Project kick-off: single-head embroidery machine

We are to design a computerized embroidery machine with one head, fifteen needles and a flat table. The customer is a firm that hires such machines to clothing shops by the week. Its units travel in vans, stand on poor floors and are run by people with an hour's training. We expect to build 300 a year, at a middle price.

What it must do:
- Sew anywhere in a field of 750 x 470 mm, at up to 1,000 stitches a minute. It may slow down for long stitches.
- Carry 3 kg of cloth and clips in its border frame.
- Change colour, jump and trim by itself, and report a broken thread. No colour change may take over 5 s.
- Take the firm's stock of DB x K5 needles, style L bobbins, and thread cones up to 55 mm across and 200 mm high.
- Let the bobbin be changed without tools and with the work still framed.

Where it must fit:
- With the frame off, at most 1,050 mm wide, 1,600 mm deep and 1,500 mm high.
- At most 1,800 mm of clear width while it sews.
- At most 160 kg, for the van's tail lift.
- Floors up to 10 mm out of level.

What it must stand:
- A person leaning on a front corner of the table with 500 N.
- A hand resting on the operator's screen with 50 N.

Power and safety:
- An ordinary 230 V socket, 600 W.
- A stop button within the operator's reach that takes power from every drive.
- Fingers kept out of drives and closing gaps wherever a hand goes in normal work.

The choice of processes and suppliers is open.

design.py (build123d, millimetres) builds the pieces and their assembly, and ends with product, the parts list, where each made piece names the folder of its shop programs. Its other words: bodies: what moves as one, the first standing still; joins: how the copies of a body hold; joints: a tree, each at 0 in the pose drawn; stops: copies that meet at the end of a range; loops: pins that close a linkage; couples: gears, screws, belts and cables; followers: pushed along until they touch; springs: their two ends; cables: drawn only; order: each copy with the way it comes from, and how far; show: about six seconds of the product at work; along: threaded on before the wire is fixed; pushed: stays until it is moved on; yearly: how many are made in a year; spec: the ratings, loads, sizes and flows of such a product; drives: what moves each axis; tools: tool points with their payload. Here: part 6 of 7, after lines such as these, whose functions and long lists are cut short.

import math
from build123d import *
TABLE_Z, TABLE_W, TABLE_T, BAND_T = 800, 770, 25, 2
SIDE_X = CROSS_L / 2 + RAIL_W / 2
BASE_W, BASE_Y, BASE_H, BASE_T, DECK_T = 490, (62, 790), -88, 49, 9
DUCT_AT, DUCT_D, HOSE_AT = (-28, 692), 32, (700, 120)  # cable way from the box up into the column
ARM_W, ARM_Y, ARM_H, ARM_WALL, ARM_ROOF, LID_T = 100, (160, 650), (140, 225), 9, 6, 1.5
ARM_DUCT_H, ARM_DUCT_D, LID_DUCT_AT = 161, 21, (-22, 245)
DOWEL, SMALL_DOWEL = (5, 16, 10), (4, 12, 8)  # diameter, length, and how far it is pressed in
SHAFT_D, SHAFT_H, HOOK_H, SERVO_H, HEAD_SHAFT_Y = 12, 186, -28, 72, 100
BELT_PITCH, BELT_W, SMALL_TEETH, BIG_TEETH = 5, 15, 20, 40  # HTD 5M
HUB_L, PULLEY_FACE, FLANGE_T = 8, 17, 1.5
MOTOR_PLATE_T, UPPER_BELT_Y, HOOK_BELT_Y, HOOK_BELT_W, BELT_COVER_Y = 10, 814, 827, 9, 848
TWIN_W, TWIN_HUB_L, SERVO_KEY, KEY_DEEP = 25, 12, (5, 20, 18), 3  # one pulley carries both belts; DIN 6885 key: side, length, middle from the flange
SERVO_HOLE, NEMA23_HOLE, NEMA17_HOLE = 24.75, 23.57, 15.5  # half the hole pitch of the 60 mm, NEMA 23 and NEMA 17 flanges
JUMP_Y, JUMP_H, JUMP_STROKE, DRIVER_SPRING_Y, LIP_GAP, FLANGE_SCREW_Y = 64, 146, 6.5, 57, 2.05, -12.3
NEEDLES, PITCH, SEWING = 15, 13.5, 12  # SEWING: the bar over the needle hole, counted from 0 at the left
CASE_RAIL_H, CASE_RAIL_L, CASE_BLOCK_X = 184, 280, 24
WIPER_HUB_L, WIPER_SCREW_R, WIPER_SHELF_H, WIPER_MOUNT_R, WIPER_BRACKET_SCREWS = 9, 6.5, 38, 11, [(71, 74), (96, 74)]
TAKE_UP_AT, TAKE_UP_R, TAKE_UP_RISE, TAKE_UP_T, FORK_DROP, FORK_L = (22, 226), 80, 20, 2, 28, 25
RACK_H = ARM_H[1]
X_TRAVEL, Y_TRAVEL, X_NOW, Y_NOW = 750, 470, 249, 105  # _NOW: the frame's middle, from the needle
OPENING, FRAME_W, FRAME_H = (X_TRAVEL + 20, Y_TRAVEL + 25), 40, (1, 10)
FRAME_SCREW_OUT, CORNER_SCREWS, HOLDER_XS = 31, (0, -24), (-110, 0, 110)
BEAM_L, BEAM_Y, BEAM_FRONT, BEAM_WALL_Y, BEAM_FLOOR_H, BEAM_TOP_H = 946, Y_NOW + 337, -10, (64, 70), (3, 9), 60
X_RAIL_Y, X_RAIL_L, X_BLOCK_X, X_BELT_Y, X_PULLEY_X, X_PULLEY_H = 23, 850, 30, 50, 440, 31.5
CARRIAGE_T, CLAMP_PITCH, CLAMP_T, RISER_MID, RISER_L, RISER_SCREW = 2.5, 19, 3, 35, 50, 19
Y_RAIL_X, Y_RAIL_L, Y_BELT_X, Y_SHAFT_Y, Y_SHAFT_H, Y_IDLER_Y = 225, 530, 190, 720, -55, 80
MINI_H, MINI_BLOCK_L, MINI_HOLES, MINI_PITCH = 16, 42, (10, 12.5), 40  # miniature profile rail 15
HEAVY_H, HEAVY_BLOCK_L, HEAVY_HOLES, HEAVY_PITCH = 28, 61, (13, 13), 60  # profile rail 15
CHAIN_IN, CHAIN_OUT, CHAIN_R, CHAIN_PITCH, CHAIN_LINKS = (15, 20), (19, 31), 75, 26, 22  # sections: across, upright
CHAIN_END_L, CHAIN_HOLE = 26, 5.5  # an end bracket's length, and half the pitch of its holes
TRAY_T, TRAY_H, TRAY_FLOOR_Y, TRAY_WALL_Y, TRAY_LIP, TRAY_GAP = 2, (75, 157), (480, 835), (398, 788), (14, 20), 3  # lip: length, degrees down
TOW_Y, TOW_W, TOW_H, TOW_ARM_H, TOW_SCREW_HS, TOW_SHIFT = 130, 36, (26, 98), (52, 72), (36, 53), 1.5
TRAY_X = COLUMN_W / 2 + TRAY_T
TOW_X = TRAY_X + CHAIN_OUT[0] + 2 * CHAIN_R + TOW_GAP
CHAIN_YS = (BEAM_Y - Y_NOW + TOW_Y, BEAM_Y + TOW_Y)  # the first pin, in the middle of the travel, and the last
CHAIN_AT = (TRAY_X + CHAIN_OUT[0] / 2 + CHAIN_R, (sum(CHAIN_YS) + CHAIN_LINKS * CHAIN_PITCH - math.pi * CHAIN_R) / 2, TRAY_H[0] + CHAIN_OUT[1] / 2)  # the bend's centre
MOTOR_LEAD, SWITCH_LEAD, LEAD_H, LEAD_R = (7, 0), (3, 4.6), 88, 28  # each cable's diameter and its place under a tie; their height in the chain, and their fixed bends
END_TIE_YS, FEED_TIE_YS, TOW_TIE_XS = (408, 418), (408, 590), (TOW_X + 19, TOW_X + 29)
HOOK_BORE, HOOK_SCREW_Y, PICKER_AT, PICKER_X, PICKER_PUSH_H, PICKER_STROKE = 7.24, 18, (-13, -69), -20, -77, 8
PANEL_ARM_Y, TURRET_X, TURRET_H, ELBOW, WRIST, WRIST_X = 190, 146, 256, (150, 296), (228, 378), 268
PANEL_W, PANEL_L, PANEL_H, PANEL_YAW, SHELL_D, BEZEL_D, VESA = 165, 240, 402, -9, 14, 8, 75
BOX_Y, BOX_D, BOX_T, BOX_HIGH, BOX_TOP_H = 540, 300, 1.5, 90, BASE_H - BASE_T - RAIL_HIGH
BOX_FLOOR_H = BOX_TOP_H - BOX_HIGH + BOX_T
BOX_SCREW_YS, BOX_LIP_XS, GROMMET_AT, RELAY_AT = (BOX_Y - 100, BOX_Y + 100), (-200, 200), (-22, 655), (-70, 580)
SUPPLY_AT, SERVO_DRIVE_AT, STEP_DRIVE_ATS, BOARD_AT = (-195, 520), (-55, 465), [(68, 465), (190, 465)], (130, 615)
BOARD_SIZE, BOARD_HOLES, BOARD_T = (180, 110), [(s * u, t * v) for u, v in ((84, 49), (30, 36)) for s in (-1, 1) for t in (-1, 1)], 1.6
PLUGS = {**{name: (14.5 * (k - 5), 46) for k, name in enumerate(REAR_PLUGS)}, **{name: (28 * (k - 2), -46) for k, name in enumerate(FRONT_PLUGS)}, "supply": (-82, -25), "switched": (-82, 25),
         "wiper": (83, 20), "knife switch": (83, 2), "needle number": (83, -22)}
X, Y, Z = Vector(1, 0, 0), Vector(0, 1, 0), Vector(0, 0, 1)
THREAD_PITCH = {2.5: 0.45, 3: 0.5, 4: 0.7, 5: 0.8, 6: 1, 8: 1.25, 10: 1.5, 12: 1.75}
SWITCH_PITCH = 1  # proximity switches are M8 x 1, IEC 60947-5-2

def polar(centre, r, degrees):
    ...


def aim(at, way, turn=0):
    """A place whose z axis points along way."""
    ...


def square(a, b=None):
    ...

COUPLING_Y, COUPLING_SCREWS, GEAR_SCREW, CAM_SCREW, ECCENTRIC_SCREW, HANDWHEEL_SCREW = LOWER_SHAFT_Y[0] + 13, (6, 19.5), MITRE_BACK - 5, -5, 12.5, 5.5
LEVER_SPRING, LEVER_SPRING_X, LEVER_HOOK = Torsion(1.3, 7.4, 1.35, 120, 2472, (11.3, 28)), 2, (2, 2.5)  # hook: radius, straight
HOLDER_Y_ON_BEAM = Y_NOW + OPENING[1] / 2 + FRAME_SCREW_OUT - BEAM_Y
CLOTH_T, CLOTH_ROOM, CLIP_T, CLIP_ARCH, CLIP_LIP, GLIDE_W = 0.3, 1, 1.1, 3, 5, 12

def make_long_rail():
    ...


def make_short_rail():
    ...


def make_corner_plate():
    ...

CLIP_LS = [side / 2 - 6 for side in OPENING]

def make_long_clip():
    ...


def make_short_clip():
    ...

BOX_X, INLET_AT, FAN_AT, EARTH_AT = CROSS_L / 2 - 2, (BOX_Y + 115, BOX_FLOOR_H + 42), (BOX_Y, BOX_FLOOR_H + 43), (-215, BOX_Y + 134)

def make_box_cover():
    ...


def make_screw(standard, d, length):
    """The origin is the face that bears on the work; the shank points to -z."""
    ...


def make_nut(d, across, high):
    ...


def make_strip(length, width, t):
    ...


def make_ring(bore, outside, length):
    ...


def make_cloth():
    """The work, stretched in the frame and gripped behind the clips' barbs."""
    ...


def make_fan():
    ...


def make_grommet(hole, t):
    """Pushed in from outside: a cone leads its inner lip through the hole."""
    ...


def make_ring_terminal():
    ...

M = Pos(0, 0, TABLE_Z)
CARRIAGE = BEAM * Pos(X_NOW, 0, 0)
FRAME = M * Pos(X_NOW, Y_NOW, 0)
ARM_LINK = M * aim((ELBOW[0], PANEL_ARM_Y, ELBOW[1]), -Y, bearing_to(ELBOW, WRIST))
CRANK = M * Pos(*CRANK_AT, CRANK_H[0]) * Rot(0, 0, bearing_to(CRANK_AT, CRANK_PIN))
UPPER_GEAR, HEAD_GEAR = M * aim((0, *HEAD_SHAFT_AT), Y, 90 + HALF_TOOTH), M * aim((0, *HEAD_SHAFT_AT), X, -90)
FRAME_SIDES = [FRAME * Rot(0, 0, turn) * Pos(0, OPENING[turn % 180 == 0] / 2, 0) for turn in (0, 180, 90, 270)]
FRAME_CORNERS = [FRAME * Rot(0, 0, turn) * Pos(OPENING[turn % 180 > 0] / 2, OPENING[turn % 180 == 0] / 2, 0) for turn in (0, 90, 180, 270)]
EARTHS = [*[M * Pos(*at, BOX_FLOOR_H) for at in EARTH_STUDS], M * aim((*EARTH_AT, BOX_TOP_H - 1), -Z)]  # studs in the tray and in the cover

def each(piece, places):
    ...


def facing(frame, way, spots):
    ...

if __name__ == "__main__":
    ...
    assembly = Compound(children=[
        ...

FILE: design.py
        *each(make_fan(), facing(M, -X, [(BOX_X - BOX_T / 2, *FAN_AT)])),  # Fan
        *each(make_screw("TAPPING", 4.2, 13), facing(M, X, [(BOX_X + BOX_T / 2, FAN_AT[0] + u, FAN_AT[1] + v) for u, v in square(25)])),  # Fan screw
        *each(make_screw("ISO7380", 4, 8), [at * aim((0, 0, -t), -Z) for at, t in zip(EARTHS, (BOX_T, BOX_T, BOX_T, 1))]),  # Earth screw
        *each(make_ring(4.3, 8, 0.5), EARTHS),  # Earth washer
        *each(make_ring_terminal(), [at * Pos(0, 0, 0.5) for at in EARTHS]),  # Earth terminal
        *each(make_nut(4, 7, 3.2), [at * Pos(0, 0, 1.3) for at in EARTHS]),  # Earth nut
        M * make_box_cover(),  # Box cover-1
        *each(make_grommet(46, 1), [M * Pos(*GROMMET_AT, BOX_TOP_H)]),  # Grommet
        *each(make_screw("TAPPING", 2.9, 6.5), [M * aim((x, BOX_Y + s * (BOX_D + BOX_T + 2) / 2, BOX_FLOOR_H + 14), Y * s) for s in (-1, 1) for x in BOX_LIP_XS]),  # Box cover screw
        *each(make_screw("TAPPING", 4.8, 13), facing(M, -Z, [(s * SIDE_X, y, BOX_TOP_H - BOX_T) for s in (-1, 1) for y in BOX_SCREW_YS])),  # Box screw
        *each(make_long_rail(), FRAME_SIDES[:2]),  # Long rail
        *each(make_short_rail(), FRAME_SIDES[2:]),  # Short rail
        *each(make_strip(OPENING[0], GLIDE_W, FRAME_H[0]), [at * Pos(0, 2, 0) for at in FRAME_SIDES[:2]]),  # Long glide
        *each(make_strip(OPENING[1], GLIDE_W, FRAME_H[0]), [at * Pos(0, 2, 0) for at in FRAME_SIDES[2:]]),  # Short glide
        *each(make_corner_plate(), [at * Pos(0, 0, FRAME_H[1]) for at in FRAME_CORNERS]),  # Corner plate
        *each(make_screw("ISO7380", 4, 8), [at * Pos(*spot, FRAME_H[1] + 2) for at in FRAME_CORNERS for u in CORNER_SCREWS for spot in ((u, FRAME_SCREW_OUT), (FRAME_SCREW_OUT, u))]),  # Corner screw
        *each(make_screw("ISO7380", 4, 10), facing(CARRIAGE, Z, [(x, HOLDER_Y_ON_BEAM, FRAME_H[1] + CARRIAGE_T) for x in HOLDER_XS])),  # Frame screw
        FRAME * make_cloth(),  # Cloth-1
        *each(make_short_clip(), [at * Pos(s * (CLIP_LS[1] / 2 + 2), 0, 0) for at in FRAME_SIDES[2:] for s in (-1, 1)]),  # Short clip
        *each(make_long_clip(), [at * Pos(s * (CLIP_LS[0] / 2 + 2), 0, 0) for at in FRAME_SIDES[:2] for s in (-1, 1)]),  # Long clip
    ])


# ---------------------------------------------------------------- the product
S235, DC01, C45, STAINLESS, GALVANISED = "mild steel S235", "steel DC01", "steel C45", "stainless steel 304", "galvanised steel DX51D"
SHAFTING, CASE_STEEL, FREE_STEEL, TOOL_STEEL = "hardened shaft steel", "case-hardening steel 16MnCr5", "free-cutting steel 11SMnPb30", "tool steel O1"
AL_6061, AL_6063, AL_5052, AL_7075, BRONZE = "aluminium 6061-T6", "aluminium 6063-T6", "aluminium 5052-H32", "aluminium 7075-T6", "phosphor bronze"
SPRING, ACETAL, NYLON, ABS, PVC, MDF, FR4 = "spring steel", "acetal (POM)", "PA6", "ABS", "PVC", "MDF", "FR4"
WHITE, IVORY, IVORY_PLASTIC, TABLE_WHITE, EDGE_GREY, CLIP_BLUE = "#e9e7e1 paint", "#e8e2d6 paint", "#f0ede4 plastic", "#f4f7f6 paint", "#45463f plastic", "#a9aee0 plastic"
X_GUIDE = f"profile rail and carriages miniature 15, standard, {X_RAIL_L} long, 4.61 kN"
CASE_GUIDE = f"profile rail and carriages miniature 15, standard, {CASE_RAIL_L} long, 4.61 kN"
Y_GUIDE = f"profile rail and carriage 15, standard, {Y_RAIL_L} long, 11.4 kN"
IDLER_UNIT = "idler pulley HTD 5M, 20 teeth, 15 mm belt, on two ball bearings, bore 8"
JUMP_UNIT, PICKER_UNIT = f"tubular push solenoid 36 V 12 W, stroke {JUMP_STROKE}, 6 N, with return spring", "tubular push solenoid 36 V 10 W, stroke 8, 3 N, with return spring"
WIPER_UNIT, POT_UNIT = "rotary solenoid 36 V 12 W, 25 degrees, 0.04 N m, with return spring", "wirewound potentiometer 10 k, 15 turns, shaft 6"
ROD_BEARING = "sealed thin ball bearing 6808-2RS, 40 x 52 x 7"
HOOK_UNIT = "rotary hook with basket, bobbin case and bobbin, style L, bore 7.24"
ARM_UNIT = "monitor arm with gas spring and torque hinges, VESA 75, 2 kg"
CHAIN_UNIT = f"drag chain {CHAIN_IN[0]} x {CHAIN_IN[1]} inside, R {CHAIN_R}, travel {Y_TRAVEL}, {CHAIN_LINKS} links of {CHAIN_PITCH}, with end brackets"
PANEL_OUT = Vector(*polar((0, 0), 1, PANEL_YAW), 0)
LIVE = SEWING + 1


def made(folder, material, finish, **more):
    return {"folder": folder, "material": material, "finish": finish, **more}


def bought(name, finish="zinc steel", grams=None, threads=None, **more):
    return {"bought": name, "finish": finish, **({"grams": grams} if grams else {}), **({"threads": threads} if threads else {}), **more}


def threads(d, spots, way, length, male=False, pitch=None):
    return [{"male": male, "d": d, "pitch": pitch or THREAD_PITCH[d], "from": list(at), "to": list(Vector(at) + way * length)} for at in spots]


def pulley(teeth, bore, grams, width=BELT_W, more=""):
    return bought(f"timing pulley HTD 5M, {teeth} teeth, {width} mm belt, bore {bore}{more}", "aluminium", grams, threads(4, [(bore / 2, 0, HUB_L / 2)], X, 13 - bore / 2))


def belt(length, grams, width=BELT_W):
    return bought(f"timing belt round-tooth 5 mm, {width} wide, endless, {length} long", "black rubber", grams, material="rubber", flexible=True)


def proximity(length):
    return bought("inductive proximity switch M8 x 1, 2 mm on all metals, 12 V, NPN", "nickel", 12, threads(8, [(0, 0, -1)], -Z, length - 1, True, SWITCH_PITCH))


def dowel(size):
    return bought(f"ISO2338 {size[0]}x{size[1]}", "steel")


def spool(colour):
    return bought("spool of embroidery thread", f"{colour} plastic", 40, prop=True)


def copies(name, last, first=1):
    return [f"{name}-{k}" for k in range(first, last + 1)]


def idle(name):
    """The fourteen that are parked in the case."""
    return [copy for copy in copies(name, NEEDLES) if copy != f"{name}-{LIVE}"]


def put(names, way=None, travel=0, **more):
    return {"put": names, **({"from": list(Vector(way)), "travel": travel} if way is not None else {}), **more}


def onto(names, other, how):
    return [[name, other, how] for name in names]


def paired(first, second, count, how):
    return [[a, b, how] for a, b in zip(copies(first, count), copies(second, count))]


def spot(x, y, h):
    return [x, y, TABLE_Z + h]


def joint(name, kind, on, moves, at, axis, span=None, **more):
    return {"name": name, "type": kind, "on": on, "moves": moves, "at": spot(*at), "axis": list(axis), **({"range": list(span)} if span else {}), **more}


def cable(d, finish, *run, r=None):
    """run: a body's name, then the corners (x, y, h) that lie on that body. Corners are rounded to r (or a corner's own), or as far as their legs allow."""
    corners, radii = [], []
    for item in run:
        if isinstance(item, str):
            body = item
        else:
            x, y, h, *own = item
            corners.append((body, Vector(x, y, h)))
            radii.append(own[0] if own else r or 5 * d)
    legs = [b - a for (_, a), (_, b) in zip(corners, corners[1:])]
    wanted = [0, *[radius * math.tan(math.radians(a.get_angle(b)) / 2) for radius, a, b in zip(radii[1:], legs, legs[1:])], 0]
    share = [min(1, 0.98 * leg.length / max(a + b, 1e-6)) for leg, a, b in zip(legs, wanted, wanted[1:])]
    cuts = [0, *[length * min(a, b) for length, a, b in zip(wanted[1:], share, share[1:])], 0]
    through = []
    for k, leg in enumerate(legs):
        way = leg.normalized()
        through += [[corners[k][0], spot(*corners[k][1] + way * cuts[k]), list(way)], [corners[k + 1][0], spot(*corners[k + 1][1] - way * cuts[k + 1]), list(way)]]
    return {"d": d, "finish": finish, "through": through}


def within(frame, *at):
    return (frame * Pos(*at)).position - Vector(0, 0, TABLE_Z)


def on_live_spring(at):
    return spot(*within(M * aim((LEVER_SPRING_X - PITCH / 2, *TAKE_UP_AT), X), *at))


NEMA17_THREADS = threads(3, [(*at, 0) for at in square(NEMA17_HOLE)], -Z, 5)
MINI_THREADS = threads(3, [(*at, MINI_H) for at in square(*MINI_HOLES)], -Z, 4)
MM_A_DEGREE = SMALL_TEETH * BELT_PITCH / 360


# ---- the loom: each lead keeps its place (u, v) in the bundle
def in_box(x, y, up):
    return x, y, BOX_FLOOR_H + up


def on_board(name, up):
    return in_box(BOARD_AT[0] + PLUGS[name][0], BOARD_AT[1] + PLUGS[name][1], 8 - BOX_T + BOARD_T + up)


def on_drive(at, along, out=0, up=17):
    return in_box(at[0] + 47 + out, at[1] + along, up)


def to_grommet(start, u, v):
    """From a board plug's name or a drive's terminal, over to the grommet and up through it."""
    x, y, high = GROMMET_AT[0] + u, GROMMET_AT[1] + v, 52 + v / 2
    if isinstance(start, str):
        lead = [on_board(start, 0), (*on_board(start, 0)[:2], BOX_FLOOR_H + high)]
    else:
        lead = [on_drive(*start), on_drive(*start, 22), in_box(start[0][0] + 69, start[0][1] + 85, high)]
    return ["stand", *lead, in_box(x, y, high), (x, y, BOX_TOP_H + 25)]


def to_column(start, u, v):
    x, y = DUCT_AT[0] + u, DUCT_AT[1] + v
    return [*to_grommet(start, u, v), (x, y, BASE_H - 40), (x, y, -10)]


def to_lid(start, u, v):
    """Past the servo, through the arm and out of its lid."""
    x, y = LID_DUCT_AT[0] + u, LID_DUCT_AT[1] - v
    return [*to_column(start, u, v), (u - 41, DUCT_AT[1] + v, 25), (u - 41, DUCT_AT[1] + v, 112), (u, DUCT_AT[1] + v - 4, ARM_DUCT_H + v), (u, ARM_Y[1] - 40, ARM_DUCT_H + v),
            (x, ARM_Y[1] - 120, ARM_DUCT_H + v), (x, y, ARM_DUCT_H + v), (x, y, RACK_H + 28 - u)]


def to_beam(start, u, v, side, d, place):
    """Over the servo, out of the column, forward along the tray's wall, back through the drag chain and onto the tow bracket."""
    y, h, wall, feed, low = HOSE_AT[0] + side, HOSE_AT[1], TRAY_X + d / 2, LEAD_H + 2 * LEAD_R + place, LEAD_H - place
    turn, mouth, r = TRAY_WALL_Y[0] - LEAD_R - place, CHAIN_YS[0] - CHAIN_END_L, CHAIN_R + (MOTOR_LEAD[0] - d) / 2
    fixed, moving, bend, tow = CHAIN_AT[0] - r, CHAIN_AT[0] + r, CHAIN_AT[1] + r, BEAM_Y + BEAM_WALL_Y[1] + TRAY_T + d / 2
    return [*to_column(start, u, v), (-42, DUCT_AT[1] + v + side * 3, 25), (-42, DUCT_AT[1] + v + side * 3, h), (0, y, h), (110 + side * 2, y, h, LEAD_R + side),
            (wall, FEED_TIE_YS[1] + 20 + 2 * place, feed), *[(wall, turn, up, LEAD_R + place) for up in (feed, low)], (wall, mouth - 14, low), (fixed, mouth + 8, low),
            (fixed, bend, low, r), (moving, bend, low, r), "beam", (moving, tow, low, LEAD_R - place), (TOW_X + TOW_W + 12, tow, low)]


def along_arm(z):
    return [(60, LID_DUCT_AT[1] + z, RACK_H + 30), (190, PANEL_ARM_Y + 45 + z, RACK_H + 30), "arm link", within(ARM_LINK, 25, -42, z), within(ARM_LINK, 85, -38, z)]


UNDER_BASE, SUPPLY_END, BLACK, GREY = BASE_H - BASE_T - 12, SUPPLY_AT[1] + 107.5, "black rubber", "#d8d6d0 plastic"

product = {
    "name": "Single-head embroidery machine, 15 needles",
    "yearly": 300,
    "pieces": {
        "Leg": made("leg", S235, WHITE), "Cross rail": made("cross_rail", S235, WHITE), "Side rail": made("side_rail", S235, WHITE),
        "Bearer": made("bearer", S235, WHITE), "Leg sole": made("leg_sole", S235, WHITE), "Leg cap": made("leg_cap", S235, WHITE),
        "Foot nut": bought("ISO4032 M12", "zinc steel"),
        "Levelling foot": bought("levelling foot M12 x 70, base 60, 450 kg", "black plastic", 110, threads(12, [(0, 0, 24)], Z, 70, True)),
        "Base rib": made("base_rib", S235, WHITE), "Base bolt": bought("ISO4762 M8x16", "blackened steel"), "Base": made("base", S235, WHITE),
        "Rib bolt": bought("ISO4762 M8x20", "blackened steel"), "Conduit": bought("PVC conduit 32 x 1.5, 85 long", "grey plastic", 17),
        "Base dowel": dowel(DOWEL), "Column dowel": dowel(DOWEL), "Arm dowel": dowel(DOWEL), "Support dowel": dowel(SMALL_DOWEL), "Rail pin": dowel(SMALL_DOWEL),
        "Bed": made("bed", AL_6061, WHITE), "Trimmer motor": bought("NEMA stepper motor 17, 42 x 40, round shaft 5, 0.42 N m, 1.7 A", "black paint", 210, NEMA17_THREADS),
        "Trimmer motor rotor": bought("NEMA stepper motor 17, 42 x 40, round shaft 5, 0.42 N m, 1.7 A", "steel", 70),
        "Trimmer motor screw": bought("ISO4762 M3x14", "blackened steel"), "Knife crank": made("knife_crank", C45, "blackened steel"),
        "Crank screw": bought("ISO4026 M3x3", "blackened steel"), "Plate support": made("plate_support", AL_6061, "black anodised aluminium"),
        "Hook bearing outer": bought("BEARING 6001", "steel"), "Hook bearing inner": bought("BEARING 6001", "steel"),
        "Support bolt": bought("ISO4762 M4x45", "blackened steel"), "Bed bolt": bought("ISO4762 M8x20", "blackened steel"), "Column": made("column", AL_6061, WHITE),

        "Column bearing outer": bought("BEARING 6001", "steel"), "Column bearing inner": bought("BEARING 6001", "steel"),
        "Column bush": bought("rubber cable bush 12 for a hole of 18", "black rubber", 3, material="rubber"), "Column bolt": bought("ISO4762 M8x20", "blackened steel"),
        "Hook shaft": made("hook_shaft", SHAFTING, "steel"), "Shaft collar": made("shaft_collar", AL_6061, "aluminium"),
        "Coupling": made("coupling", AL_6061, "aluminium"), "Lower shaft": made("lower_shaft", SHAFTING, "steel"),
        "Collar screw": bought("ISO4026 M4x5", "blackened steel"), "Coupling screw": bought("ISO4026 M4x6", "blackened steel"),
        "Rotary hook": bought(HOOK_UNIT, "chrome", 42, [t for way in (X, Y) for t in threads(3, [way * HOOK_BORE / 2 + Z * HOOK_SCREW_Y], way, 4.3)]),
        "Bobbin case": bought(HOOK_UNIT, "chrome", 16), "Hook basket": bought(HOOK_UNIT, "steel", 14), "Hook screw": bought("ISO4026 M3x4", "blackened steel"),
        "Hook finger": made("hook_finger", STAINLESS, "stainless steel"), "Finger screw": bought("ISO7380 M3x8"),
        "Picker solenoid": bought(PICKER_UNIT, "zinc steel", 28, threads(8, [(0, 0, 0)], Z, 8, True)), "Picker plunger": bought(PICKER_UNIT, "steel", 6),
        "Picker": made("picker", DC01, "nickel"), "Shoulder pin": made("shoulder_pin", C45, "steel"), "Moving knife": made("moving_knife", TOOL_STEEL, "steel"),
        "Knife rod": made("knife_rod", STAINLESS, "stainless steel"), "Knife pin": made("knife_pin", C45, "steel"), "Knife pivot": made("knife_pivot", C45, "steel"),
        "Crank pin": made("crank_pin", C45, "steel"), "Fixed knife": made("fixed_knife", TOOL_STEEL, "steel"), "Knife screw": bought("ISO7380 M3x6"),
        "Pressure screw": bought("ISO7380 M3x8"), "Knife pivot screw": bought("ISO7380 M3x8"), "Crank steady": made("crank_steady", BRONZE, "bronze"),
        "Steady screw": bought("ISO7380 M3x10"), "Crank flag": bought("ISO2338 5x20", "steel"), "Knife switch": proximity(30),
        "Needle plate": made("needle_plate", STAINLESS, "stainless steel"), "Bed cover": made("bed_cover", DC01, WHITE), "Plate screw": bought("ISO10642 M3x6"),
        "Y rail": bought(Y_GUIDE, "steel", 760), "Y block": bought(Y_GUIDE, "steel", 180, threads(4, [(*at, HEAVY_H) for at in square(*HEAVY_HOLES)], -Z, 5.5)),
        "Y rail screw": bought("ISO4762 M4x18", "blackened steel"), "Y stop": bought("ISO2338 8x32", "steel"),
        "Y buffer": bought("rubber sleeve 8 x 12 x 22", "black rubber", 2, material="rubber"), "Y switch": proximity(42),
        "Switch nut": bought("thin nut M8 x 1, 13 across, 4 high", "nickel", 2.6, threads(8, [(0, 0, 0)], Z, 4, pitch=SWITCH_PITCH)),
        "Bearing block": made("bearing_block", AL_6061, "aluminium"), "Cross bearing outer": bought("BEARING 6001", "steel"),
        "Cross bearing inner": bought("BEARING 6001", "steel"), "Idler post": made("idler_post", AL_6061, "aluminium"),
        "Cross shaft": made("cross_shaft", SHAFTING, "steel"), "Y pulley": pulley(SMALL_TEETH, SHAFT_D, 42), "Y pulley screw": bought("ISO4026 M4x6", "blackened steel"),
        "Motor block": made("motor_block", AL_6061, "aluminium"), "Y motor": bought("NEMA stepper motor 23, 56 x 112, D shaft 8, 3 N m, 4.2 A", "black paint", 1150),
        "Y motor rotor": bought("NEMA stepper motor 23, 56 x 112, D shaft 8, 3 N m, 4.2 A", "steel", 383), "Y motor screw": bought("ISO4762 M4x14", "blackened steel"),
        "Post washer": bought("thick washer 5.3 x 15 x 2", "zinc steel", 2.4), "Post screw": bought("ISO4762 M5x20", "blackened steel"),
        "Idler": bought(IDLER_UNIT, "aluminium", 30), "Idler axle": bought(IDLER_UNIT, "steel", 12), "Idler screw": bought("ISO4762 M8x35", "blackened steel"),
        "Riser": made("riser", AL_6061, "aluminium"), "Riser screw": bought("ISO4762 M4x12", "blackened steel"), "Belt block": made("belt_block", AL_6061, "aluminium"),
        "Y belt": belt(1380, 75), "Belt clamp": made("belt_clamp", S235, "zinc steel"), "Belt clamp screw": bought("ISO4762 M3x20", "blackened steel"),
        "Belt guard": made("belt_guard", DC01, WHITE), "Belt guard screw": bought("ISO7380 M4x8"), "Bobbin hatch": made("bobbin_hatch", STAINLESS, "stainless steel"),
        "Stay plug": bought("tube end plug 60 x 40 x 2", "white plastic", 12),
        "Main table": made("main_table", MDF, TABLE_WHITE), "Side band": made("side_band", ABS, EDGE_GREY), "Table screw": bought("TAPPING 4.8x19"),
        "Front table": made("front_table", MDF, TABLE_WHITE), "Front band": made("front_band", ABS, EDGE_GREY), "Table stay": made("table_stay", S235, WHITE),
        "Stay screw": bought("TAPPING 4.8x19"), "Prop socket": made("prop_socket", AL_6061, "black anodised aluminium"), "Socket screw": bought("TAPPING 4.8x19"),
        "Prop tube": made("prop_tube", S235, WHITE), "Tube insert": bought("threaded tube plug 30 x 1.5, M10", "black plastic", 14, threads(10, [(0, 0, -4)], Z, 26)),
        "Prop foot": bought("levelling foot M10 x 40, base 90, 350 kg", "black plastic", 120, threads(10, [(0, 0, 24)], Z, 40, True)),
        "Prop screw": bought("ISO4026 M4x5", "blackened steel"), "Beam": made("beam", AL_6063, WHITE), "X rail": bought(X_GUIDE, "steel", 900),
        "X block": bought(X_GUIDE, "steel", 59, MINI_THREADS), "Beam screw": bought("ISO10642 M5x16"), "X rail screw": bought("ISO4762 M3x10", "blackened steel"),
        "X stop": bought("ISO2338 6x20", "steel"), "X buffer": bought("rubber sleeve 6 x 10 x 14", "black rubber", 1, material="rubber"), "X switch": proximity(30),
        "X motor": bought("NEMA stepper motor 23, 56 x 76, D shaft 8, 1.9 N m, 2.8 A", "black paint", 790),
        "X motor rotor": bought("NEMA stepper motor 23, 56 x 76, D shaft 8, 1.9 N m, 2.8 A", "steel", 263), "X pulley": pulley(SMALL_TEETH, 8, 45),
        "X pulley screw": bought("ISO4026 M4x6", "blackened steel"), "X motor screw": bought("ISO4762 M4x10", "blackened steel"),
        "X idler": bought(IDLER_UNIT, "aluminium", 30), "X idler axle": bought(IDLER_UNIT, "steel", 12),
        "X idler washer": bought("large washer 8.4 x 24 x 2", "zinc steel", 6), "X idler screw": bought("ISO4762 M8x45", "blackened steel"),
        "X idler nut": bought("ISO4032 M8", "zinc steel"), "Belt nut plate": made("belt_nut_plate", S235, "zinc steel"), "X belt": belt(1860, 100),
        "Carriage": made("carriage", DC01, "nickel"), "Carriage screw": bought("ISO7380 M3x6"), "Belt block screw": bought("ISO7380 M3x16"),
        "Cable clip": bought("self-adhesive cable clip 3", "black plastic", 0.5), "Beam cover": made("beam_cover", AL_5052, "aluminium"),
        "Motor cover": made("motor_cover", DC01, WHITE), "Hose grommet": bought("rubber grommet 9 for a hole of 15", "black rubber", 2, material="rubber"),
        "Beam cover screw": bought("ISO7380 M3x6"), "Beam cap": made("beam_cap", DC01, WHITE), "Beam cap screw": bought("ISO7380 M3x6"),
        "Chain tray": made("chain_tray", GALVANISED, "zinc steel"), "Chain tray screw": bought("ISO7380 M5x12"), "Chain screw": bought("ISO7380 M4x12"), "Chain nut": bought("ISO10511 M4"),
        "Drag chain": bought(CHAIN_UNIT, "black plastic", 160, material="pa6 glass filled"), "Tow bracket": made("tow_bracket", GALVANISED, "zinc steel"), "Tow washer": bought("ISO7089 M4"),
        "Tow screw": bought("ISO7380 M4x10"), "Cable tie": bought("cable tie 3.6 x 140, nylon, 180 N", "black plastic", 0.7, material="pa66", flexible=True),
        "Arm": made("arm", AL_6061, WHITE), "Arm bolt": bought("ISO4762 M8x25", "blackened steel"), "Head": made("head", AL_6061, WHITE),
        "Upper bearing outer": bought("BEARING 6001", "steel"), "Upper bearing inner": bought("BEARING 6001", "steel"),
        "Head bearing outer": bought("BEARING 6001", "steel"), "Head bearing inner": bought("BEARING 6001", "steel"),
        "Head bolt": bought("ISO4762 M8x25", "blackened steel"), "Upper shaft": made("upper_shaft", SHAFTING, "steel"),
        "Motor plate": made("motor_plate", AL_6061, WHITE), "Rear bearing outer": bought("BEARING 6001", "steel"), "Rear bearing inner": bought("BEARING 6001", "steel"),
        "Servo": bought("servo motor 60 mm flange, 36 V 400 W, 1.27 N m, 3000 rpm, 14 A, with encoder of 1000 lines and index", "black paint", 1050),
        "Servo rotor": bought("servo motor 60 mm flange, 36 V 400 W, 1.27 N m, 3000 rpm, 14 A, with encoder of 1000 lines and index", "steel", 350),
        "Twin pulley": pulley(SMALL_TEETH, 14, 58, TWIN_W, " with keyway"), "Twin pulley screw": bought("ISO4026 M4x5", "blackened steel"),
        "Servo screw": bought("ISO4762 M5x14", "blackened steel"), "Motor plate screw": bought("ISO4762 M5x20", "blackened steel"),
        "Hook pulley": pulley(SMALL_TEETH, SHAFT_D, 32, HOOK_BELT_W), "Hook pulley screw": bought("ISO4026 M4x6", "blackened steel"), "Upper pulley": pulley(BIG_TEETH, SHAFT_D, 170),
        "Upper pulley screw": bought("ISO4026 M4x6", "blackened steel"), "Hook belt": belt(320, 11, HOOK_BELT_W), "Upper belt": belt(395, 21),
        "Servo key": bought("parallel key DIN 6885 A, 5 x 5 x 20", "steel", 3.7), "Jockey": bought(IDLER_UNIT, "aluminium", 30), "Jockey axle": bought(IDLER_UNIT, "steel", 12),
        "Jockey washer": bought("large washer 8.4 x 24 x 2", "zinc steel", 6), "Jockey spacer": bought("steel spacer sleeve 8.4 x 20 x 12", "zinc steel", 24),
        "Upper jockey screw": bought("ISO4762 M8x40", "blackened steel"), "Hook jockey screw": bought("ISO4762 M8x50", "blackened steel"), "Jockey nut": bought("ISO4032 M8"),
        "Belt cover": made("belt_cover", DC01, WHITE), "Belt cover screw": bought("ISO7380 M4x8"),
        "Mitre gear": bought("mitre gear, module 1.5, 24 teeth, bore 12, hardened", "blackened steel", 70, threads(4, [(-SHAFT_D / 2, 0, GEAR_SCREW)], -X, 6)),
        "Gear screw": bought("ISO4026 M4x6", "blackened steel"), "Drive lever": made("drive_lever", AL_7075, "aluminium"),
        "Pivot bush": bought("sintered bronze bush 8 x 12 x 12", "bronze", 5), "Drive rod": made("drive_rod", AL_7075, "aluminium"),
        "Drive link": made("drive_link", AL_7075, "aluminium"), "Driver block": made("driver_block", BRONZE, "bronze"), "Link pin": made("link_pin", CASE_STEEL, "steel"),
        "Rod bearing outer": bought(ROD_BEARING, "steel", 19), "Rod bearing inner": bought(ROD_BEARING, "steel", 14),
        "Link bearing": bought("drawn cup needle bearing HK0608, 6 x 10 x 8", "steel", 2.1), "Oil felt": bought("felt washer 7.8 x 20 x 6", "white fabric", 0.5, material="felt"),
        "Eccentric": made("eccentric", CASE_STEEL, "steel"), "Driver spring": made("driver_spring", SPRING, "steel"), "Driver": made("driver", ACETAL, "white plastic"),
        "Driver flange": made("driver_flange", ACETAL, "white plastic"), "Flange screw": bought("ISO7380 M3x12"), "Rocker": made("rocker", C45, "blackened steel"),
        "Cam follower": bought("cam follower, roller 8, stud 5", "steel", 9), "Take-up cam": made("take_up_cam", CASE_STEEL, "steel"),
        "Head shaft": made("head_shaft", SHAFTING, "steel"), "Pivot collar": made("pivot_collar", AL_6061, "aluminium"),
        "Pivot shaft": made("pivot_shaft", SHAFTING, "steel"), "Pivot collar screw": bought("ISO4026 M4x4", "blackened steel"),
        "Cam screw": bought("ISO4026 M4x6", "blackened steel"), "Needle-up switch": proximity(30), "Handwheel": made("handwheel", AL_6061, "black anodised aluminium"),
        "Handwheel screw": bought("ISO4026 M4x5", "blackened steel"), "Jump solenoid": bought(JUMP_UNIT, "zinc steel", 70, threads(8, [(0, 0, 0)], Z, 12, True)),
        "Jump plunger": bought(JUMP_UNIT, "steel", 10), "Bridge": made("bridge", AL_6061, "aluminium"), "Rail bar": made("rail_bar", AL_6061, "black anodised aluminium"),
        "Bridge bolt": bought("ISO4762 M5x30", "blackened steel"), "Rail bar bolt": bought("ISO4762 M5x25", "blackened steel"),
        "Left shield": made("left_shield", DC01, WHITE), "Right shield": made("right_shield", DC01, WHITE), "Shield screw": bought("ISO7380 M3x6"),
        "Guide shaft": made("guide_shaft", SHAFTING, "steel"), "Guide shaft screw": bought("ISO4026 M4x6", "blackened steel"),
        "Case rail": bought(CASE_GUIDE, "blackened steel", 295), "Case block": bought(CASE_GUIDE, "steel", 59, MINI_THREADS),
        "Case rail screw": bought("ISO4762 M3x12", "blackened steel"), "Case stop": bought("ISO2338 4x20", "blackened steel"),
        "Slide plate": made("slide_plate", S235, "zinc steel"), "Slide plate screw": bought("ISO10642 M3x6"), "Colour block": made("colour_block", AL_6061, "aluminium"),
        "Colour motor": bought("NEMA stepper motor 17, 42 x 48, double shaft 5, 0.55 N m, 2 A", "black paint", 280, NEMA17_THREADS),
        "Colour motor rotor": bought("NEMA stepper motor 17, 42 x 48, double shaft 5, 0.55 N m, 2 A", "steel", 93),
        "Colour motor screw": bought("ISO4762 M3x12", "blackened steel"), "Colour switch": proximity(40),
        "Colour cam": made("colour_cam", AL_7075, "grey anodised aluminium"), "Colour knob": made("colour_knob", AL_6061, "black anodised aluminium"),
        "Colour screw": bought("ISO4026 M4x6", "blackened steel"), "Head plate": made("head_plate", S235, WHITE), "Colour block screw": bought("ISO10642 M4x8"),
        "Potentiometer": bought(POT_UNIT, "blue plastic", 24, threads(10, [(0, 0, 0)], Z, 8, True, 0.75)), "Potentiometer shaft": bought(POT_UNIT, "steel", 10),
        "Potentiometer nut": bought("thin nut M10 x 0.75, 13 across, 2.5 high", "nickel", 1.3, threads(10, [(0, 0, 0)], Z, 2.5, pitch=0.75)),
        "Potentiometer bracket": made("potentiometer_bracket", STAINLESS, "stainless steel"), "Potentiometer screw": bought("ISO7380 M3x4"),
        "Head plate screw": bought("ISO7380 M4x10"), "Head pan": made("head_pan", DC01, WHITE), "Head pan screw": bought("ISO7380 M3x6"),
        "Hood": made("hood", DC01, WHITE), "Hood screw": bought("ISO7380 M3x4"), "Needle case": made("needle_case", AL_6061, "aluminium"),
        "Side plate": made("side_plate", AL_6061, IVORY), "Take-up shaft": made("take_up_shaft", SHAFTING, "steel"),
        "Left spacer": bought("spacer sleeve 6.2 x 10 x 8.6", "white plastic", 0.5), "Take-up lever": made("take_up_lever", C45, "white paint"),
        "Take-up hub": made("take_up_hub", ACETAL, "black plastic"), "Right spacer": bought("spacer sleeve 6.2 x 10 x 10.7", "white plastic", 0.6),
        "Colour rack": made("colour_rack", C45, "blackened steel"), "Lever spring": made("lever_spring", SPRING, "steel"),
        "Case dowel": dowel(SMALL_DOWEL), "Side plate screw": bought("ISO7380 M4x14"), "Presser foot": made("presser_foot", C45, "chrome"),
        "Foot spring": made("foot_spring", SPRING, "steel"), "Bar stud": made("bar_stud", C45, "blackened steel"), "Cushion": bought("ORING 7x3", "black rubber"),
        "Foot washer": bought("polyurethane washer 7.6 x 11 x 2, 95 Shore A", "black plastic", 0.1), "Needle clamp": made("needle_clamp", FREE_STEEL, "nickel"),
        "Needle bar": made("needle_bar", C45, "chrome"), "Stud screw": bought("ISO4026 M4x5", "blackened steel"), "Return spring": made("return_spring", SPRING, "steel"),
        "Bar screw": bought("ISO7380 M5x8"), "Needle": bought("embroidery needle DB x K5, size 80", "chrome", 0.3), "Needle screw": bought("ISO7045 M2.5x5"),
        "Slot plate": made("slot_plate", S235, "blackened steel"), "Lower rail": made("lower_rail", S235, "blackened steel"), "Slot plate screw": bought("ISO7380 M3x8"),
        "Lower rail screw": bought("ISO7380 M3x12"), "Thread keeper": made("thread_keeper", DC01, "black paint"), "Keeper screw": bought("ISO7380 M3x8"),
        "Case screw": bought("ISO4762 M4x20", "blackened steel"), "Case guide": made("case_guide", ACETAL, "white plastic"), "Case guide screw": bought("ISO7380 M3x12"),
        "Lamp guard": made("lamp_guard", DC01, WHITE), "Lamp spacer": bought("spacer sleeve 3.2 x 6 x 3", "white plastic", 0.1),
        "Lamp board": made("lamp_board", FR4, "white plastic"), "Lamp screw": bought("ISO7380 M3x10"), "Lamp nut": bought("ISO4032 M3", "zinc steel"),
        "Guard screw": bought("ISO7380 M3x8"), "Face plate": made("face_plate", DC01, IVORY), "Take-up cover": made("take_up_cover", ABS, IVORY_PLASTIC),
        "Take-up cover screw": bought("ISO7380 M3x25"), "Thread guide": made("thread_guide", STAINLESS, "chrome"), "Face screw": bought("ISO7380 M3x8"),
        "Middle guide": made("middle_guide", STAINLESS, "chrome"), "Lower guide": made("lower_guide", STAINLESS, "chrome"), "Check rail": made("check_rail", STAINLESS, "chrome"),
        "Check rod": made("check_rod", FREE_STEEL, "blackened steel"), "Check spring": made("check_spring", SPRING, "steel"), "Check rod screw": bought("ISO7380 M3x6"),
        "Holding spring": bought("extension spring 4 x 0.4, 180 long unstretched, with side loops", "blackened steel", 5), "Holding spring screw": bought("TAPPING 2.9x6.5"),
        "Eyelet": bought("ceramic thread eyelet, bore 2, shank 4", "white plastic", 0.1), "Lever buffer": bought("rubber sleeve 6 x 9 x 220", "black rubber", 9, material="rubber"),
        "Foot pad": bought("rubber washer 7.8 x 11 x 2", "black rubber", 0.1, material="rubber NBR"),
        "Keeper tape": bought("self-adhesive hook tape, 8 wide", "black fabric", 1, material="fabric"), "Wiper": made("wiper", STAINLESS, "stainless steel"),
        "Wiper solenoid": bought(WIPER_UNIT, "zinc steel", 105, threads(3, [(s * WIPER_MOUNT_R, 0, 0) for s in (-1, 1)], -Z, 5)), "Wiper armature": bought(WIPER_UNIT, "steel", 17),
        "Wiper hub": made("wiper_hub", AL_6061, "aluminium"), "Wiper bracket": made("wiper_bracket", DC01, WHITE), "Wiper screw": bought("ISO7380 M3x6"),
        "Wiper hub screw": bought("ISO4026 M4x6", "blackened steel"), "Wiper bracket screw": bought("ISO7380 M4x10"),
        "Pre-tension spring": made("pre_tension_spring", SPRING, "steel"), "Tension lock nut": bought("ISO10511 M4"),
        "Tension base": made("tension_base", ABS, IVORY_PLASTIC), "Tension post": bought("ISO7045 M4x35"), "Tension seat": made("tension_seat", STAINLESS, "chrome"),
        "Tension disc": made("tension_disc", STAINLESS, "chrome"), "Tension spring": made("tension_spring", SPRING, "steel"),
        "Tension knob": made("tension_knob", ABS, "black plastic"), "Thread wheel": made("thread_wheel", NYLON, "white plastic"),
        "Wheel magnet": bought("ring magnet 8 x 4.1 x 3, poles across", "nickel", 0.8),
        "Pilot lamp": bought("pilot lamp LED 5 mm red, 5 V with resistor", "red plastic", 0.4), "Sensor board": made("sensor_board", FR4, "green plastic"),
        "Sensor board screw": bought("TAPPING 2.9x9.5"), "Top guide screw": bought("TAPPING 2.9x9.5"), "Tube holder": made("tube_holder", ACETAL, "#efe2cc plastic"),
        "Holder screw": bought("TAPPING 2.9x19"), "Tension base screw": bought("ISO7380 M3x20"), "Arm lid": made("arm_lid", DC01, WHITE),
        "Lid grommet": bought("rubber grommet 20 for a hole of 26", "black rubber", 4, material="rubber"), "Lid screw": bought("ISO7380 M5x10"),
        "Rack bar": made("rack_bar", AL_6061, "aluminium"), "Spool plate": made("spool_plate", AL_6061, WHITE), "Rack bolt": bought("ISO7380 M5x25"),
        "Spool pin": bought("ISO2338 6x60", "steel"), "White spool": spool("white"), "Orange spool": spool("#e08a3c"),
        "Rack tube": made("rack_tube", STAINLESS, "stainless steel"), "Rack tube screw": bought("ISO4026 M4x6", "blackened steel"),
        "Rack collar": made("rack_collar", AL_6061, "aluminium"), "Rack rod": made("rack_rod", AL_6061, "aluminium"),
        "Rack collar screw": bought("ISO4026 M4x6", "blackened steel"), "Front bar": made("front_bar", AL_6061, IVORY),
        "Pre-tension nut": made("pre_tension_nut", ACETAL, "white plastic"), "Front bar screw": bought("ISO7380 M4x16"),
        "Rack top": made("rack_top", AL_5052, "aluminium"), "Rack top screw": bought("ISO7380 M4x6"), "Panel bracket": made("panel_bracket", S235, WHITE),
        "Arm foot": bought(ARM_UNIT, "black paint", 70, threads(8, [(0, 0, 0)], Z, 14)), "Arm turret": bought(ARM_UNIT, "black paint", 130),
        "Arm link": bought(ARM_UNIT, "black paint", 380), "Arm knuckle": bought(ARM_UNIT, "black paint", 90), "Arm plate": bought(ARM_UNIT, "black paint", 220),
        "Arm foot bolt": bought("ISO4762 M8x16", "blackened steel"), "Bracket bolt": bought("ISO4762 M5x16", "blackened steel"),
        "Panel shell": made("panel_shell", ABS, "#d9d6d0 plastic"),
        "Stop bracket": made("stop_bracket", S235, "#f2b705 paint"), "Stop bracket screw": bought("TAPPING 4.8x19"),
        "Stop button": bought("emergency stop button 16 mm, 30 mm head, twist release, 2 NC, 5 A", "red plastic", 22, threads(16, [(0, 0, 0)], -Z, 12, True, 1)),
        "Stop button nut": bought("ring nut M16 x 1", "black plastic", 1, threads(16, [(0, 0, 0)], Z, 4, False, 1)),
        "Panel bezel": made("panel_bezel", ABS, "white plastic"),
        "Display": bought("touch display 9 inch with pattern computer and USB socket, 12 V 8 W", "black plastic", 380), "Panel screw": bought("TAPPING 2.9x19"),
        "Vesa screw": bought("TAPPING 4.2x13"), "Box tray": made("box_tray", DC01, WHITE), "Board standoff": bought("STANDOFF M3x8", "zinc steel"),
        "Main board": made("main_board", FR4, "green plastic"), "Board screw": bought("ISO7045 M3x6"),
        "Power supply": bought("enclosed power supply 36 V 600 W, 16.6 A, 215 x 115 x 50", "aluminium", 1100, threads(4, [(*at, 0) for at in square(25, 75)], Z, 6)),
        "Supply screw": bought("ISO7380 M4x6"), "Servo drive": bought("servo drive 24 to 48 V, 15 A, 30 A peak, with encoder input", "black paint", 330),
        "Stepper drive": bought("stepper drive 24 to 48 V, 5.6 A, step and direction", "black paint", 280),
        "Stop relay": bought("power relay with flange, coil 12 V, contact 48 V DC 30 A", "black plastic", 60), "Drive screw": bought("ISO7045 M3x8"),
        "Drive nut": bought("ISO4032 M3", "zinc steel"),
        "Mains inlet": bought("filtered mains inlet C14 with two-pole rocker switch and fuse T 6.3 A, 250 V, snap-in", "black plastic", 28),
        "Fan": bought("fan 60 x 15, 12 V 1.5 W", "black plastic", 35), "Fan screw": bought("TAPPING 4.2x13"), "Earth screw": bought("ISO7380 M4x8"),
        "Earth washer": bought("toothed lock washer 4.3 x 8", "zinc steel", 0.1), "Earth terminal": bought("ring terminal M4, 1.5 mm2", "tin", 1),
        "Earth nut": bought("ISO4032 M4", "zinc steel"), "Box cover": made("box_cover", DC01, WHITE),
        "Grommet": bought("rubber grommet 40 for a hole of 46", "black rubber", 9, material="rubber"), "Box cover screw": bought("TAPPING 2.9x6.5"),
        "Box screw": bought("TAPPING 4.8x13"), "Long rail": made("long_rail", AL_6063, "aluminium"), "Short rail": made("short_rail", AL_6063, "aluminium"),
        "Corner plate": made("corner_plate", STAINLESS, "stainless steel"), "Corner screw": bought("ISO7380 M4x8"), "Frame screw": bought("ISO7380 M4x10"),
        "Cloth": bought("cotton cloth", "#2c3f86 fabric", 70, material="fabric", prop=True), "Short clip": made("short_clip", PVC, CLIP_BLUE),
        "Long clip": made("long_clip", PVC, CLIP_BLUE), "Long glide": bought(f"self-adhesive UHMW-PE glide tape 12 x 1, {OPENING[0]} long", "white plastic", 9),
        "Short glide": bought(f"self-adhesive UHMW-PE glide tape 12 x 1, {OPENING[1]} long", "white plastic", 6),
    },
    "bodies": {
        "stand": ["Base-1"],
        "crank": ["Trimmer motor rotor-1", "Knife crank-1", "Crank screw-1", "Crank pin-1", "Crank flag-1"],
        "hook": [
            "Hook bearing inner-1", "Column bearing inner-1", "Hook shaft-1", *copies("Shaft collar", 2), "Coupling-1", "Lower shaft-1", *copies("Collar screw", 2),
            *copies("Coupling screw", 2), "Rotary hook-1", *copies("Hook screw", 2), "Rear bearing inner-2", "Hook pulley-1", "Hook pulley screw-1",
        ],
        "upper shaft": [
            "Shaft collar-3", "Collar screw-3", "Upper bearing inner-1", "Upper shaft-1", "Rear bearing inner-1", "Upper pulley-1", "Upper pulley screw-1",
            "Mitre gear-1", "Gear screw-1",
        ],
        "head shaft": [
            "Shaft collar-4", "Collar screw-4", *copies("Head bearing inner", 2), "Mitre gear-2", "Gear screw-2", "Eccentric-1", "Take-up cam-1", "Head shaft-1",
            *copies("Cam screw", 2), "Handwheel-1", "Handwheel screw-1", "Rod bearing inner-1",
        ],
        "y shaft": [
            "Coupling-2", *copies("Coupling screw", 4, 3), *copies("Cross bearing inner", 2), "Cross shaft-1", *copies("Y pulley", 2), *copies("Y pulley screw", 2),
            "Y motor rotor-1",
        ],
        "picker plunger": ["Picker plunger-1"],
        "picker": ["Picker-1"],
        "knife": ["Moving knife-1", "Knife pin-1"],
        "knife rod": ["Knife rod-1"],
        "beam": [
            *copies("Y block", 2), "Switch nut-2", *copies("Riser", 2), *copies("Riser screw", 8), *copies("Belt block", 3, 2), *copies("Belt clamp", 2),
            *copies("Belt clamp screw", 4), "Beam-1", "X rail-1", *copies("Beam screw", 4), *copies("X rail screw", 21), *copies("X stop", 2), *copies("X buffer", 2),
            "X switch-1", "X motor-1", *copies("X motor screw", 4), "X idler axle-1", *copies("X idler washer", 2), "X idler screw-1", "X idler nut-1", "X belt-1",
            *copies("Cable clip", 3), "Beam cover-1", "Motor cover-1", "Hose grommet-1", *copies("Beam cover screw", 6), *copies("Beam cap", 2),
            *copies("Beam cap screw", 4), "Tow bracket-1", *copies("Tow washer", 2), *copies("Tow screw", 2), *copies("Cable tie", 6, 5),
        ],
        "left idler": ["Idler-1"],
        "right idler": ["Idler-2"],
        "carriage": [
            "Belt block-1", *copies("X block", 2), "Belt nut plate-1", "Carriage-1", *copies("Carriage screw", 8), *copies("Belt block screw", 2),
            *copies("Long rail", 2), *copies("Short rail", 2), *copies("Corner plate", 4), *copies("Corner screw", 16), *copies("Frame screw", 3), "Cloth-1",
            *copies("Short clip", 4), *copies("Long clip", 4), *copies("Long glide", 2), *copies("Short glide", 2),
        ],
        "x motor": ["X motor rotor-1", "X pulley-1", "X pulley screw-1"],
        "x idler": ["X idler-1"],
        "servo rotor": ["Servo rotor-1", "Servo key-1", "Twin pulley-1", "Twin pulley screw-1"],
        "upper jockey": ["Jockey-1"],
        "hook jockey": ["Jockey-2"],
        "lever": ["Drive lever-1", "Pivot bush-1", "Link pin-1", "Link bearing-2"],
        "rocker": ["Pivot bush-2", "Rocker-1", "Cam follower-1"],
        "rod": ["Drive rod-1", "Rod bearing outer-1", "Link bearing-1"],
        "link": ["Drive link-1", "Link pin-2", "Link bearing-3"],
        "block": ["Driver block-1", "Link pin-3", "Driver spring-1"],
        "driver": ["Driver-1", "Driver flange-1", "Flange screw-1"],
        "jump": ["Jump plunger-1"],
        "wiper": ["Wiper armature-1", "Wiper hub-1", "Wiper-1", *copies("Wiper screw", 2), "Wiper hub screw-1"],
        "case": [
            *copies("Case block", 2), "Slide plate-1", *copies("Slide plate screw", 8), "Needle case-1", *copies("Side plate", 2), "Take-up shaft-1", "Left spacer-1",
            *idle("Take-up lever"), *idle("Take-up hub"), "Right spacer-1", "Colour rack-1", *copies("Case dowel", 2), *copies("Side plate screw", 8),
            "Take-up shaft-2", "Lever buffer-1", *copies("Lever spring", 15), *idle("Eyelet"), *copies("Foot pad", 15), "Keeper tape-1", *copies("Tension lock nut", 15),
            "Middle guide-1", "Check rail-1", "Check rod-1", *copies("Check spring", 15), *copies("Check rod screw", 2), "Lower guide-1", "Holding spring-1",
            *copies("Holding spring screw", 2),
            *idle("Presser foot"), *idle("Foot spring"), *idle("Bar stud"), *idle("Cushion"), *idle("Foot washer"), *idle("Needle clamp"), *idle("Needle bar"),
            *idle("Stud screw"), *copies("Return spring", 15), *idle("Bar screw"), *idle("Needle"), *idle("Needle screw"), "Slot plate-1", "Lower rail-1",
            *copies("Slot plate screw", 2), *copies("Lower rail screw", 3), "Thread keeper-1", *copies("Keeper screw", 2), *copies("Case screw", 2), "Face plate-1",
            "Take-up cover-1", *copies("Take-up cover screw", 2), *copies("Thread guide", 2), *copies("Face screw", 10), "Tension base-1", *copies("Tension post", 15),
            *copies("Tension seat", 15), *copies("Tension disc", 15), *copies("Tension spring", 15), *copies("Tension knob", 15), *copies("Thread wheel", 15),
            *copies("Wheel magnet", 15), "Pilot lamp-1", "Sensor board-1", *copies("Sensor board screw", 4), *copies("Top guide screw", 2), "Tube holder-1",
            *copies("Holder screw", 2), *copies("Tension base screw", 4),
        ],
        "colour cam": ["Colour motor rotor-1", "Colour cam-1", "Colour knob-1", "Potentiometer shaft-1", *copies("Colour screw", 3)],
        "take-up": [f"Take-up lever-{LIVE}", f"Take-up hub-{LIVE}", f"Eyelet-{LIVE}"],
        "foot": [f"Presser foot-{LIVE}", f"Foot spring-{LIVE}"],
        "bar": [
            f"Bar stud-{LIVE}", f"Cushion-{LIVE}", f"Foot washer-{LIVE}", f"Needle clamp-{LIVE}", f"Needle bar-{LIVE}", f"Stud screw-{LIVE}", f"Bar screw-{LIVE}",
            f"Needle-{LIVE}", f"Needle screw-{LIVE}",
        ],
        "turret": ["Arm turret-1"],
        "arm link": ["Arm link-1"],
        "knuckle": ["Arm knuckle-1"],
        "panel": [
            "Arm plate-1", "Panel shell-1", "Panel bezel-1", "Display-1", *copies("Panel screw", 4), *copies("Vesa screw", 4),
        ],
    },
    "order": [
        put(copies("Leg", 4)), put(copies("Cross rail", 2), Z, 600), put(copies("Side rail", 2), Z, 620), put(copies("Side rail", 4, 3), Z, 200),
        put(copies("Bearer", 2), Z, 200), put(copies("Leg sole", 4), -Z, 20), put(copies("Leg cap", 4), Z, 20), put(copies("Table stay", 2), Z, 80),
        put(copies("Stay plug", 2), -Y, 20), put(copies("Foot nut", 4), -Z, 15),
        put(copies("Levelling foot", 4), -Z, 45), put(copies("Base rib", 4), Z, 150), put(copies("Base bolt", 8), -Z, 80), put(["Base-1"], Z, 150),
        put(copies("Rib bolt", 16), Z, 25), put(copies("Base dowel", 4), Z, 20), put(copies("Rail pin", 2), Z, 20), put(["Conduit-1"], Z, 20),
        {"group": "bed", "steps": [
            put(["Bed-1"]), put(["Trimmer motor-1", "Trimmer motor rotor-1"], -Z, 40), put(copies("Trimmer motor screw", 2), Z, 19),
            {"group": "knife crank", "steps": [put(["Knife crank-1"]), put(["Crank flag-1"], CRANK.x_axis.direction, 20)]},
            put(["@knife crank"], Z, 90), put(["Crank screw-1"], CRANK.y_axis.direction, 45), put(["Crank steady-1"], Z, 20), put(copies("Steady screw", 2), Z, 15),
            put(["Knife switch-1"], X, 20), put(["Switch nut-5"], X, 30), put(copies("Support dowel", 2), -Y, 15),
            {"group": "hook base", "steps": [
                put(["Plate support-1"]), put(["Hook bearing outer-1", "Hook bearing inner-1"], Y, 12),
            ]},
            put(["@hook base"], -Y, 30), put(copies("Support bolt", 2), -Y, 50),
        ]},
        put(["@bed"], Z, 160), put(copies("Bed bolt", 4), -Z, 25),
        {"group": "column", "steps": [
            put(["Column-1"]), put(["Column bearing outer-1", "Column bearing inner-1"], -Y, 12),
        ]},
        put(["@column"], Z, 120), put(["Column bush-1"], X, 20), put(copies("Column bolt", 4), -Z, 25), put(["Hook shaft-1"], Y, 830),
        put(["Shaft collar-1"], path=[[0, 45, 0], [0, 0, 60]]), put(["Shaft collar-2"], Z, 60), put(["Coupling-1"], path=[[0, 13, 0], [0, 0, 60]]),
        put(["Lower shaft-1"], Y, 750), put(copies("Collar screw", 2), Z, 40), put(copies("Coupling screw", 2), Z, 40),
        put(["Rotary hook-1", "Bobbin case-1", "Hook basket-1"], -Y, 50), put(["Hook screw-1"], X, 30), put(["Hook screw-2"], -Z, 30), put(["Hook finger-1"], -Y, 30),
        put(copies("Finger screw", 2), -Z, 13), put(["Picker solenoid-1", "Picker plunger-1"], -Y, 60), put(["Picker-1"], path=[[0, 0, 9], [0, -40, 0]]),
        put(["Shoulder pin-1"], X, 50),
        {"group": "knife", "steps": [
            put(["Moving knife-1"]), put(["Knife rod-1"], Z, 10), put(["Knife pin-1"], Z, 10),
        ]},
        put(["@knife"], Z, 20), put(["Knife pivot-1"], Z, 20), put(["Knife pivot screw-1"], Z, 13), put(["Crank pin-1"], Z, 20), put(["Fixed knife-1"], Z, 20),
        put(copies("Knife screw", 2), Z, 11), put(["Pressure screw-1"], Z, 13),
        put(["Needle plate-1"], Z, 20), put(["Bed cover-1"], Z, 20), put(copies("Plate screw", 8), Z, 11), put([*copies("Y rail", 2), *copies("Y block", 2)], Z, 60),
        put([*copies("Y rail screw", 6), *copies("Y rail screw", 15, 8), *copies("Y rail screw", 18, 17)], Z, 23),
        put(["Y rail screw-7", "Y rail screw-16"], Z, 23, aside=dict.fromkeys(copies("Y block", 2), [0, -120, 0])), put(copies("Y stop", 4), Z, 40),
        put(copies("Y buffer", 4), Z, 40), put(["Y switch-1"], Z, 50), put(["Switch nut-1"], -Z, 10),
        {"group": "left bearing block", "steps": [
            put(["Bearing block-1"]), put(["Cross bearing outer-1", "Cross bearing inner-1"], -X, 12),
        ]},
        put(["@left bearing block"], Z, 60),
        {"group": "right bearing block", "steps": [
            put(["Bearing block-2"]), put(["Cross bearing outer-2", "Cross bearing inner-2"], X, 12),
        ]},
        put(["@right bearing block"], Z, 60), put(copies("Idler post", 2), Z, 60), put(["Cross shaft-1"], X, 480), put(["Y pulley-1"], -X, 60),
        put(["Y pulley-2"], X, 70), put(copies("Y pulley screw", 2), Z, 11),
        put(copies("Post washer", 4), Z, 40), put([*copies("Post screw", 4), *copies("Post screw", 10, 7)], Z, 25), put([*copies("Idler", 2), *copies("Idler axle", 2)], Z, 70),
        put(["Idler screw-1"], -X, 40), put(["Idler screw-2"], X, 40), put(copies("Riser", 2), Z, 70), put(copies("Riser screw", 8), Z, 17), put(copies("Belt block", 3, 2), Z, 70),
        # the belts go over the cross shaft's ends before the motor closes the right one
        put(copies("Y belt", 2), in_place="wound"), put(copies("Belt clamp", 2), Z, 50), put(copies("Belt clamp screw", 4), Z, 25), put(["Coupling-2"], X, 40),
        {"group": "y motor", "steps": [
            put(["Motor block-1"]), put(["Y motor-1", "Y motor rotor-1"], X, 30), put(copies("Y motor screw", 4), X, 19),
        ]},
        put(["@y motor"], path=[[12, 0, 0], [0, 0, 70]]), put(copies("Post screw", 6, 5), Z, 25), put(copies("Coupling screw", 4, 3), Z, 20),
        put(copies("Belt guard", 2), path=[[0, -22, 0], [0, 0, 90]]), put(copies("Belt guard screw", 4), Z, 13), put(["Main table-1"], Z, 280), put(["Bobbin hatch-1"], Z, 10),
        put(["Side band-1"], -X, 10), put(["Side band-2"], X, 10), put(copies("Table screw", 8), -Z, 24), put(["Cable clip-4"], -Z, 10),
        {"group": "front table", "steps": [
            put(["Front table-1"]), put(["Front band-1"], Z, 30),
            put(["Prop socket-1"], -Z, 20), put(copies("Socket screw", 3), -Z, 24),
            {"group": "stop button", "steps": [
                put(["Stop bracket-1"]), put(["Stop button-1"], -Y, 40), put(["Stop button nut-1"], Y, 40),
            ]},
            put(["@stop button"], -Z, 20), put(copies("Stop bracket screw", 2), -Z, 24), put(copies("Cable clip", 6, 5), -Z, 10),
            {"group": "prop", "steps": [
                put(["Prop tube-1"]), put(["Tube insert-1"], -Z, 30), put(["Prop foot-1"], -Z, 50),
            ]},
            put(["@prop"], -Z, 50), put(["Prop screw-1"], Y, 10),
        ]},
        put(["@front table"], -Y, 300), put(copies("Stay screw", 8), -Z, 80), put(["Beam-1"], Z, 80), put(copies("Beam screw", 4), Z, 21),
        put(["X rail-1", *copies("X block", 2)], Z, 70), put([*copies("X rail screw", 15), *copies("X rail screw", 21, 19)], Z, 15),
        put(copies("X rail screw", 18, 16), Z, 15, aside=dict.fromkeys(copies("X block", 2), [-160, 0, 0])), put(copies("X stop", 2), Z, 70),
        put(copies("X buffer", 2), Z, 70), put(["X switch-1"], Y, 20), put(["Switch nut-2"], Y, 30),
        {"group": "x motor", "steps": [
            put(["X motor-1", "X motor rotor-1"]), put(["X pulley-1"], -Y, 30), put(["X pulley screw-1"], Z, 11),
        ]},
        put(["@x motor"], Y, 50), put(copies("X motor screw", 4), Y, 15), put(["X idler-1", "X idler axle-1"], Z, 70), put(["X idler washer-1"], Z, 50),
        put(["X idler washer-2"], Y, 20), put(["X idler screw-1"], -Y, 50), put(["X idler nut-1"], Y, 20), put(["Belt nut plate-1"], Z, 60),
        put(["X belt-1"], in_place="wound"), put(["Belt block-1"], path=[[0, 0, 8], [0, -70, 0]]), put(["Carriage-1"], path=[[0, 0, 2], [0, -90, 0]]),
        put(copies("Carriage screw", 8), Z, 11), put(copies("Belt block screw", 2), Z, 21), put(copies("Cable clip", 3), Y, 10), put(["Beam cover-1"], Z, 60),
        put(["Motor cover-1"], Z, 70), put(["Hose grommet-1"], -X, 10), put(copies("Beam cover screw", 6), Z, 11), put(["Beam cap-1"], -X, 20),
        put(["Beam cap-2"], X, 20), put(copies("Beam cap screw", 2), -X, 11), put(copies("Beam cap screw", 4, 3), X, 11),
        # arm, head and needle case are built on the bench, where every screw is reached from below too
        {"group": "sewing head", "steps": [
            put(["Arm-1"]), put(copies("Arm dowel", 2), -Y, 20), put(copies("Arm dowel", 4, 3), Y, 20),
            {"group": "head", "steps": [
                put(["Head-1"]), put(["Upper bearing outer-1", "Upper bearing inner-1"], Y, 12), put(["Head bearing outer-1", "Head bearing inner-1"], -X, 12),
                put(["Head bearing outer-2", "Head bearing inner-2"], X, 12),
            ]},
            put(["@head"], -Y, 40), put(copies("Head bolt", 4), -Y, 30), put(["Upper shaft-1"], Y, 730), put(["Mitre gear-1"], -Y, 90),
            put(["Gear screw-1"], -UPPER_GEAR.x_axis.direction, 60),
            {"group": "needle linkage", "steps": [
                put(["Drive lever-1"]), put(["Pivot bush-1"], X, 20), put(["Link bearing-2"], X, 20), put(["Drive rod-1"], X, 20), put(["Link bearing-1"], X, 20),
                put(["Rod bearing outer-1", "Rod bearing inner-1"], X, 20), put(["Drive link-1"], -X, 20), put(["Link bearing-3"], -X, 20), put(["Driver block-1"], -X, 20),
                put(copies("Link pin", 3), X, 30), put(["Eccentric-1"], X, 20), put(["Driver spring-1"], -X, 30),
                {"group": "driver", "steps": [
                    put(["Driver-1"]), put(["Driver flange-1"], -Y, 25), put(["Flange screw-1"], -Z, 17),
                ]},
                put(["@driver"], -X, 30),
            ]},
            put(["@needle linkage"], -Y, 130), put(["Mitre gear-2"], path=[[0, -8, 0], [0, 0, 70]]),
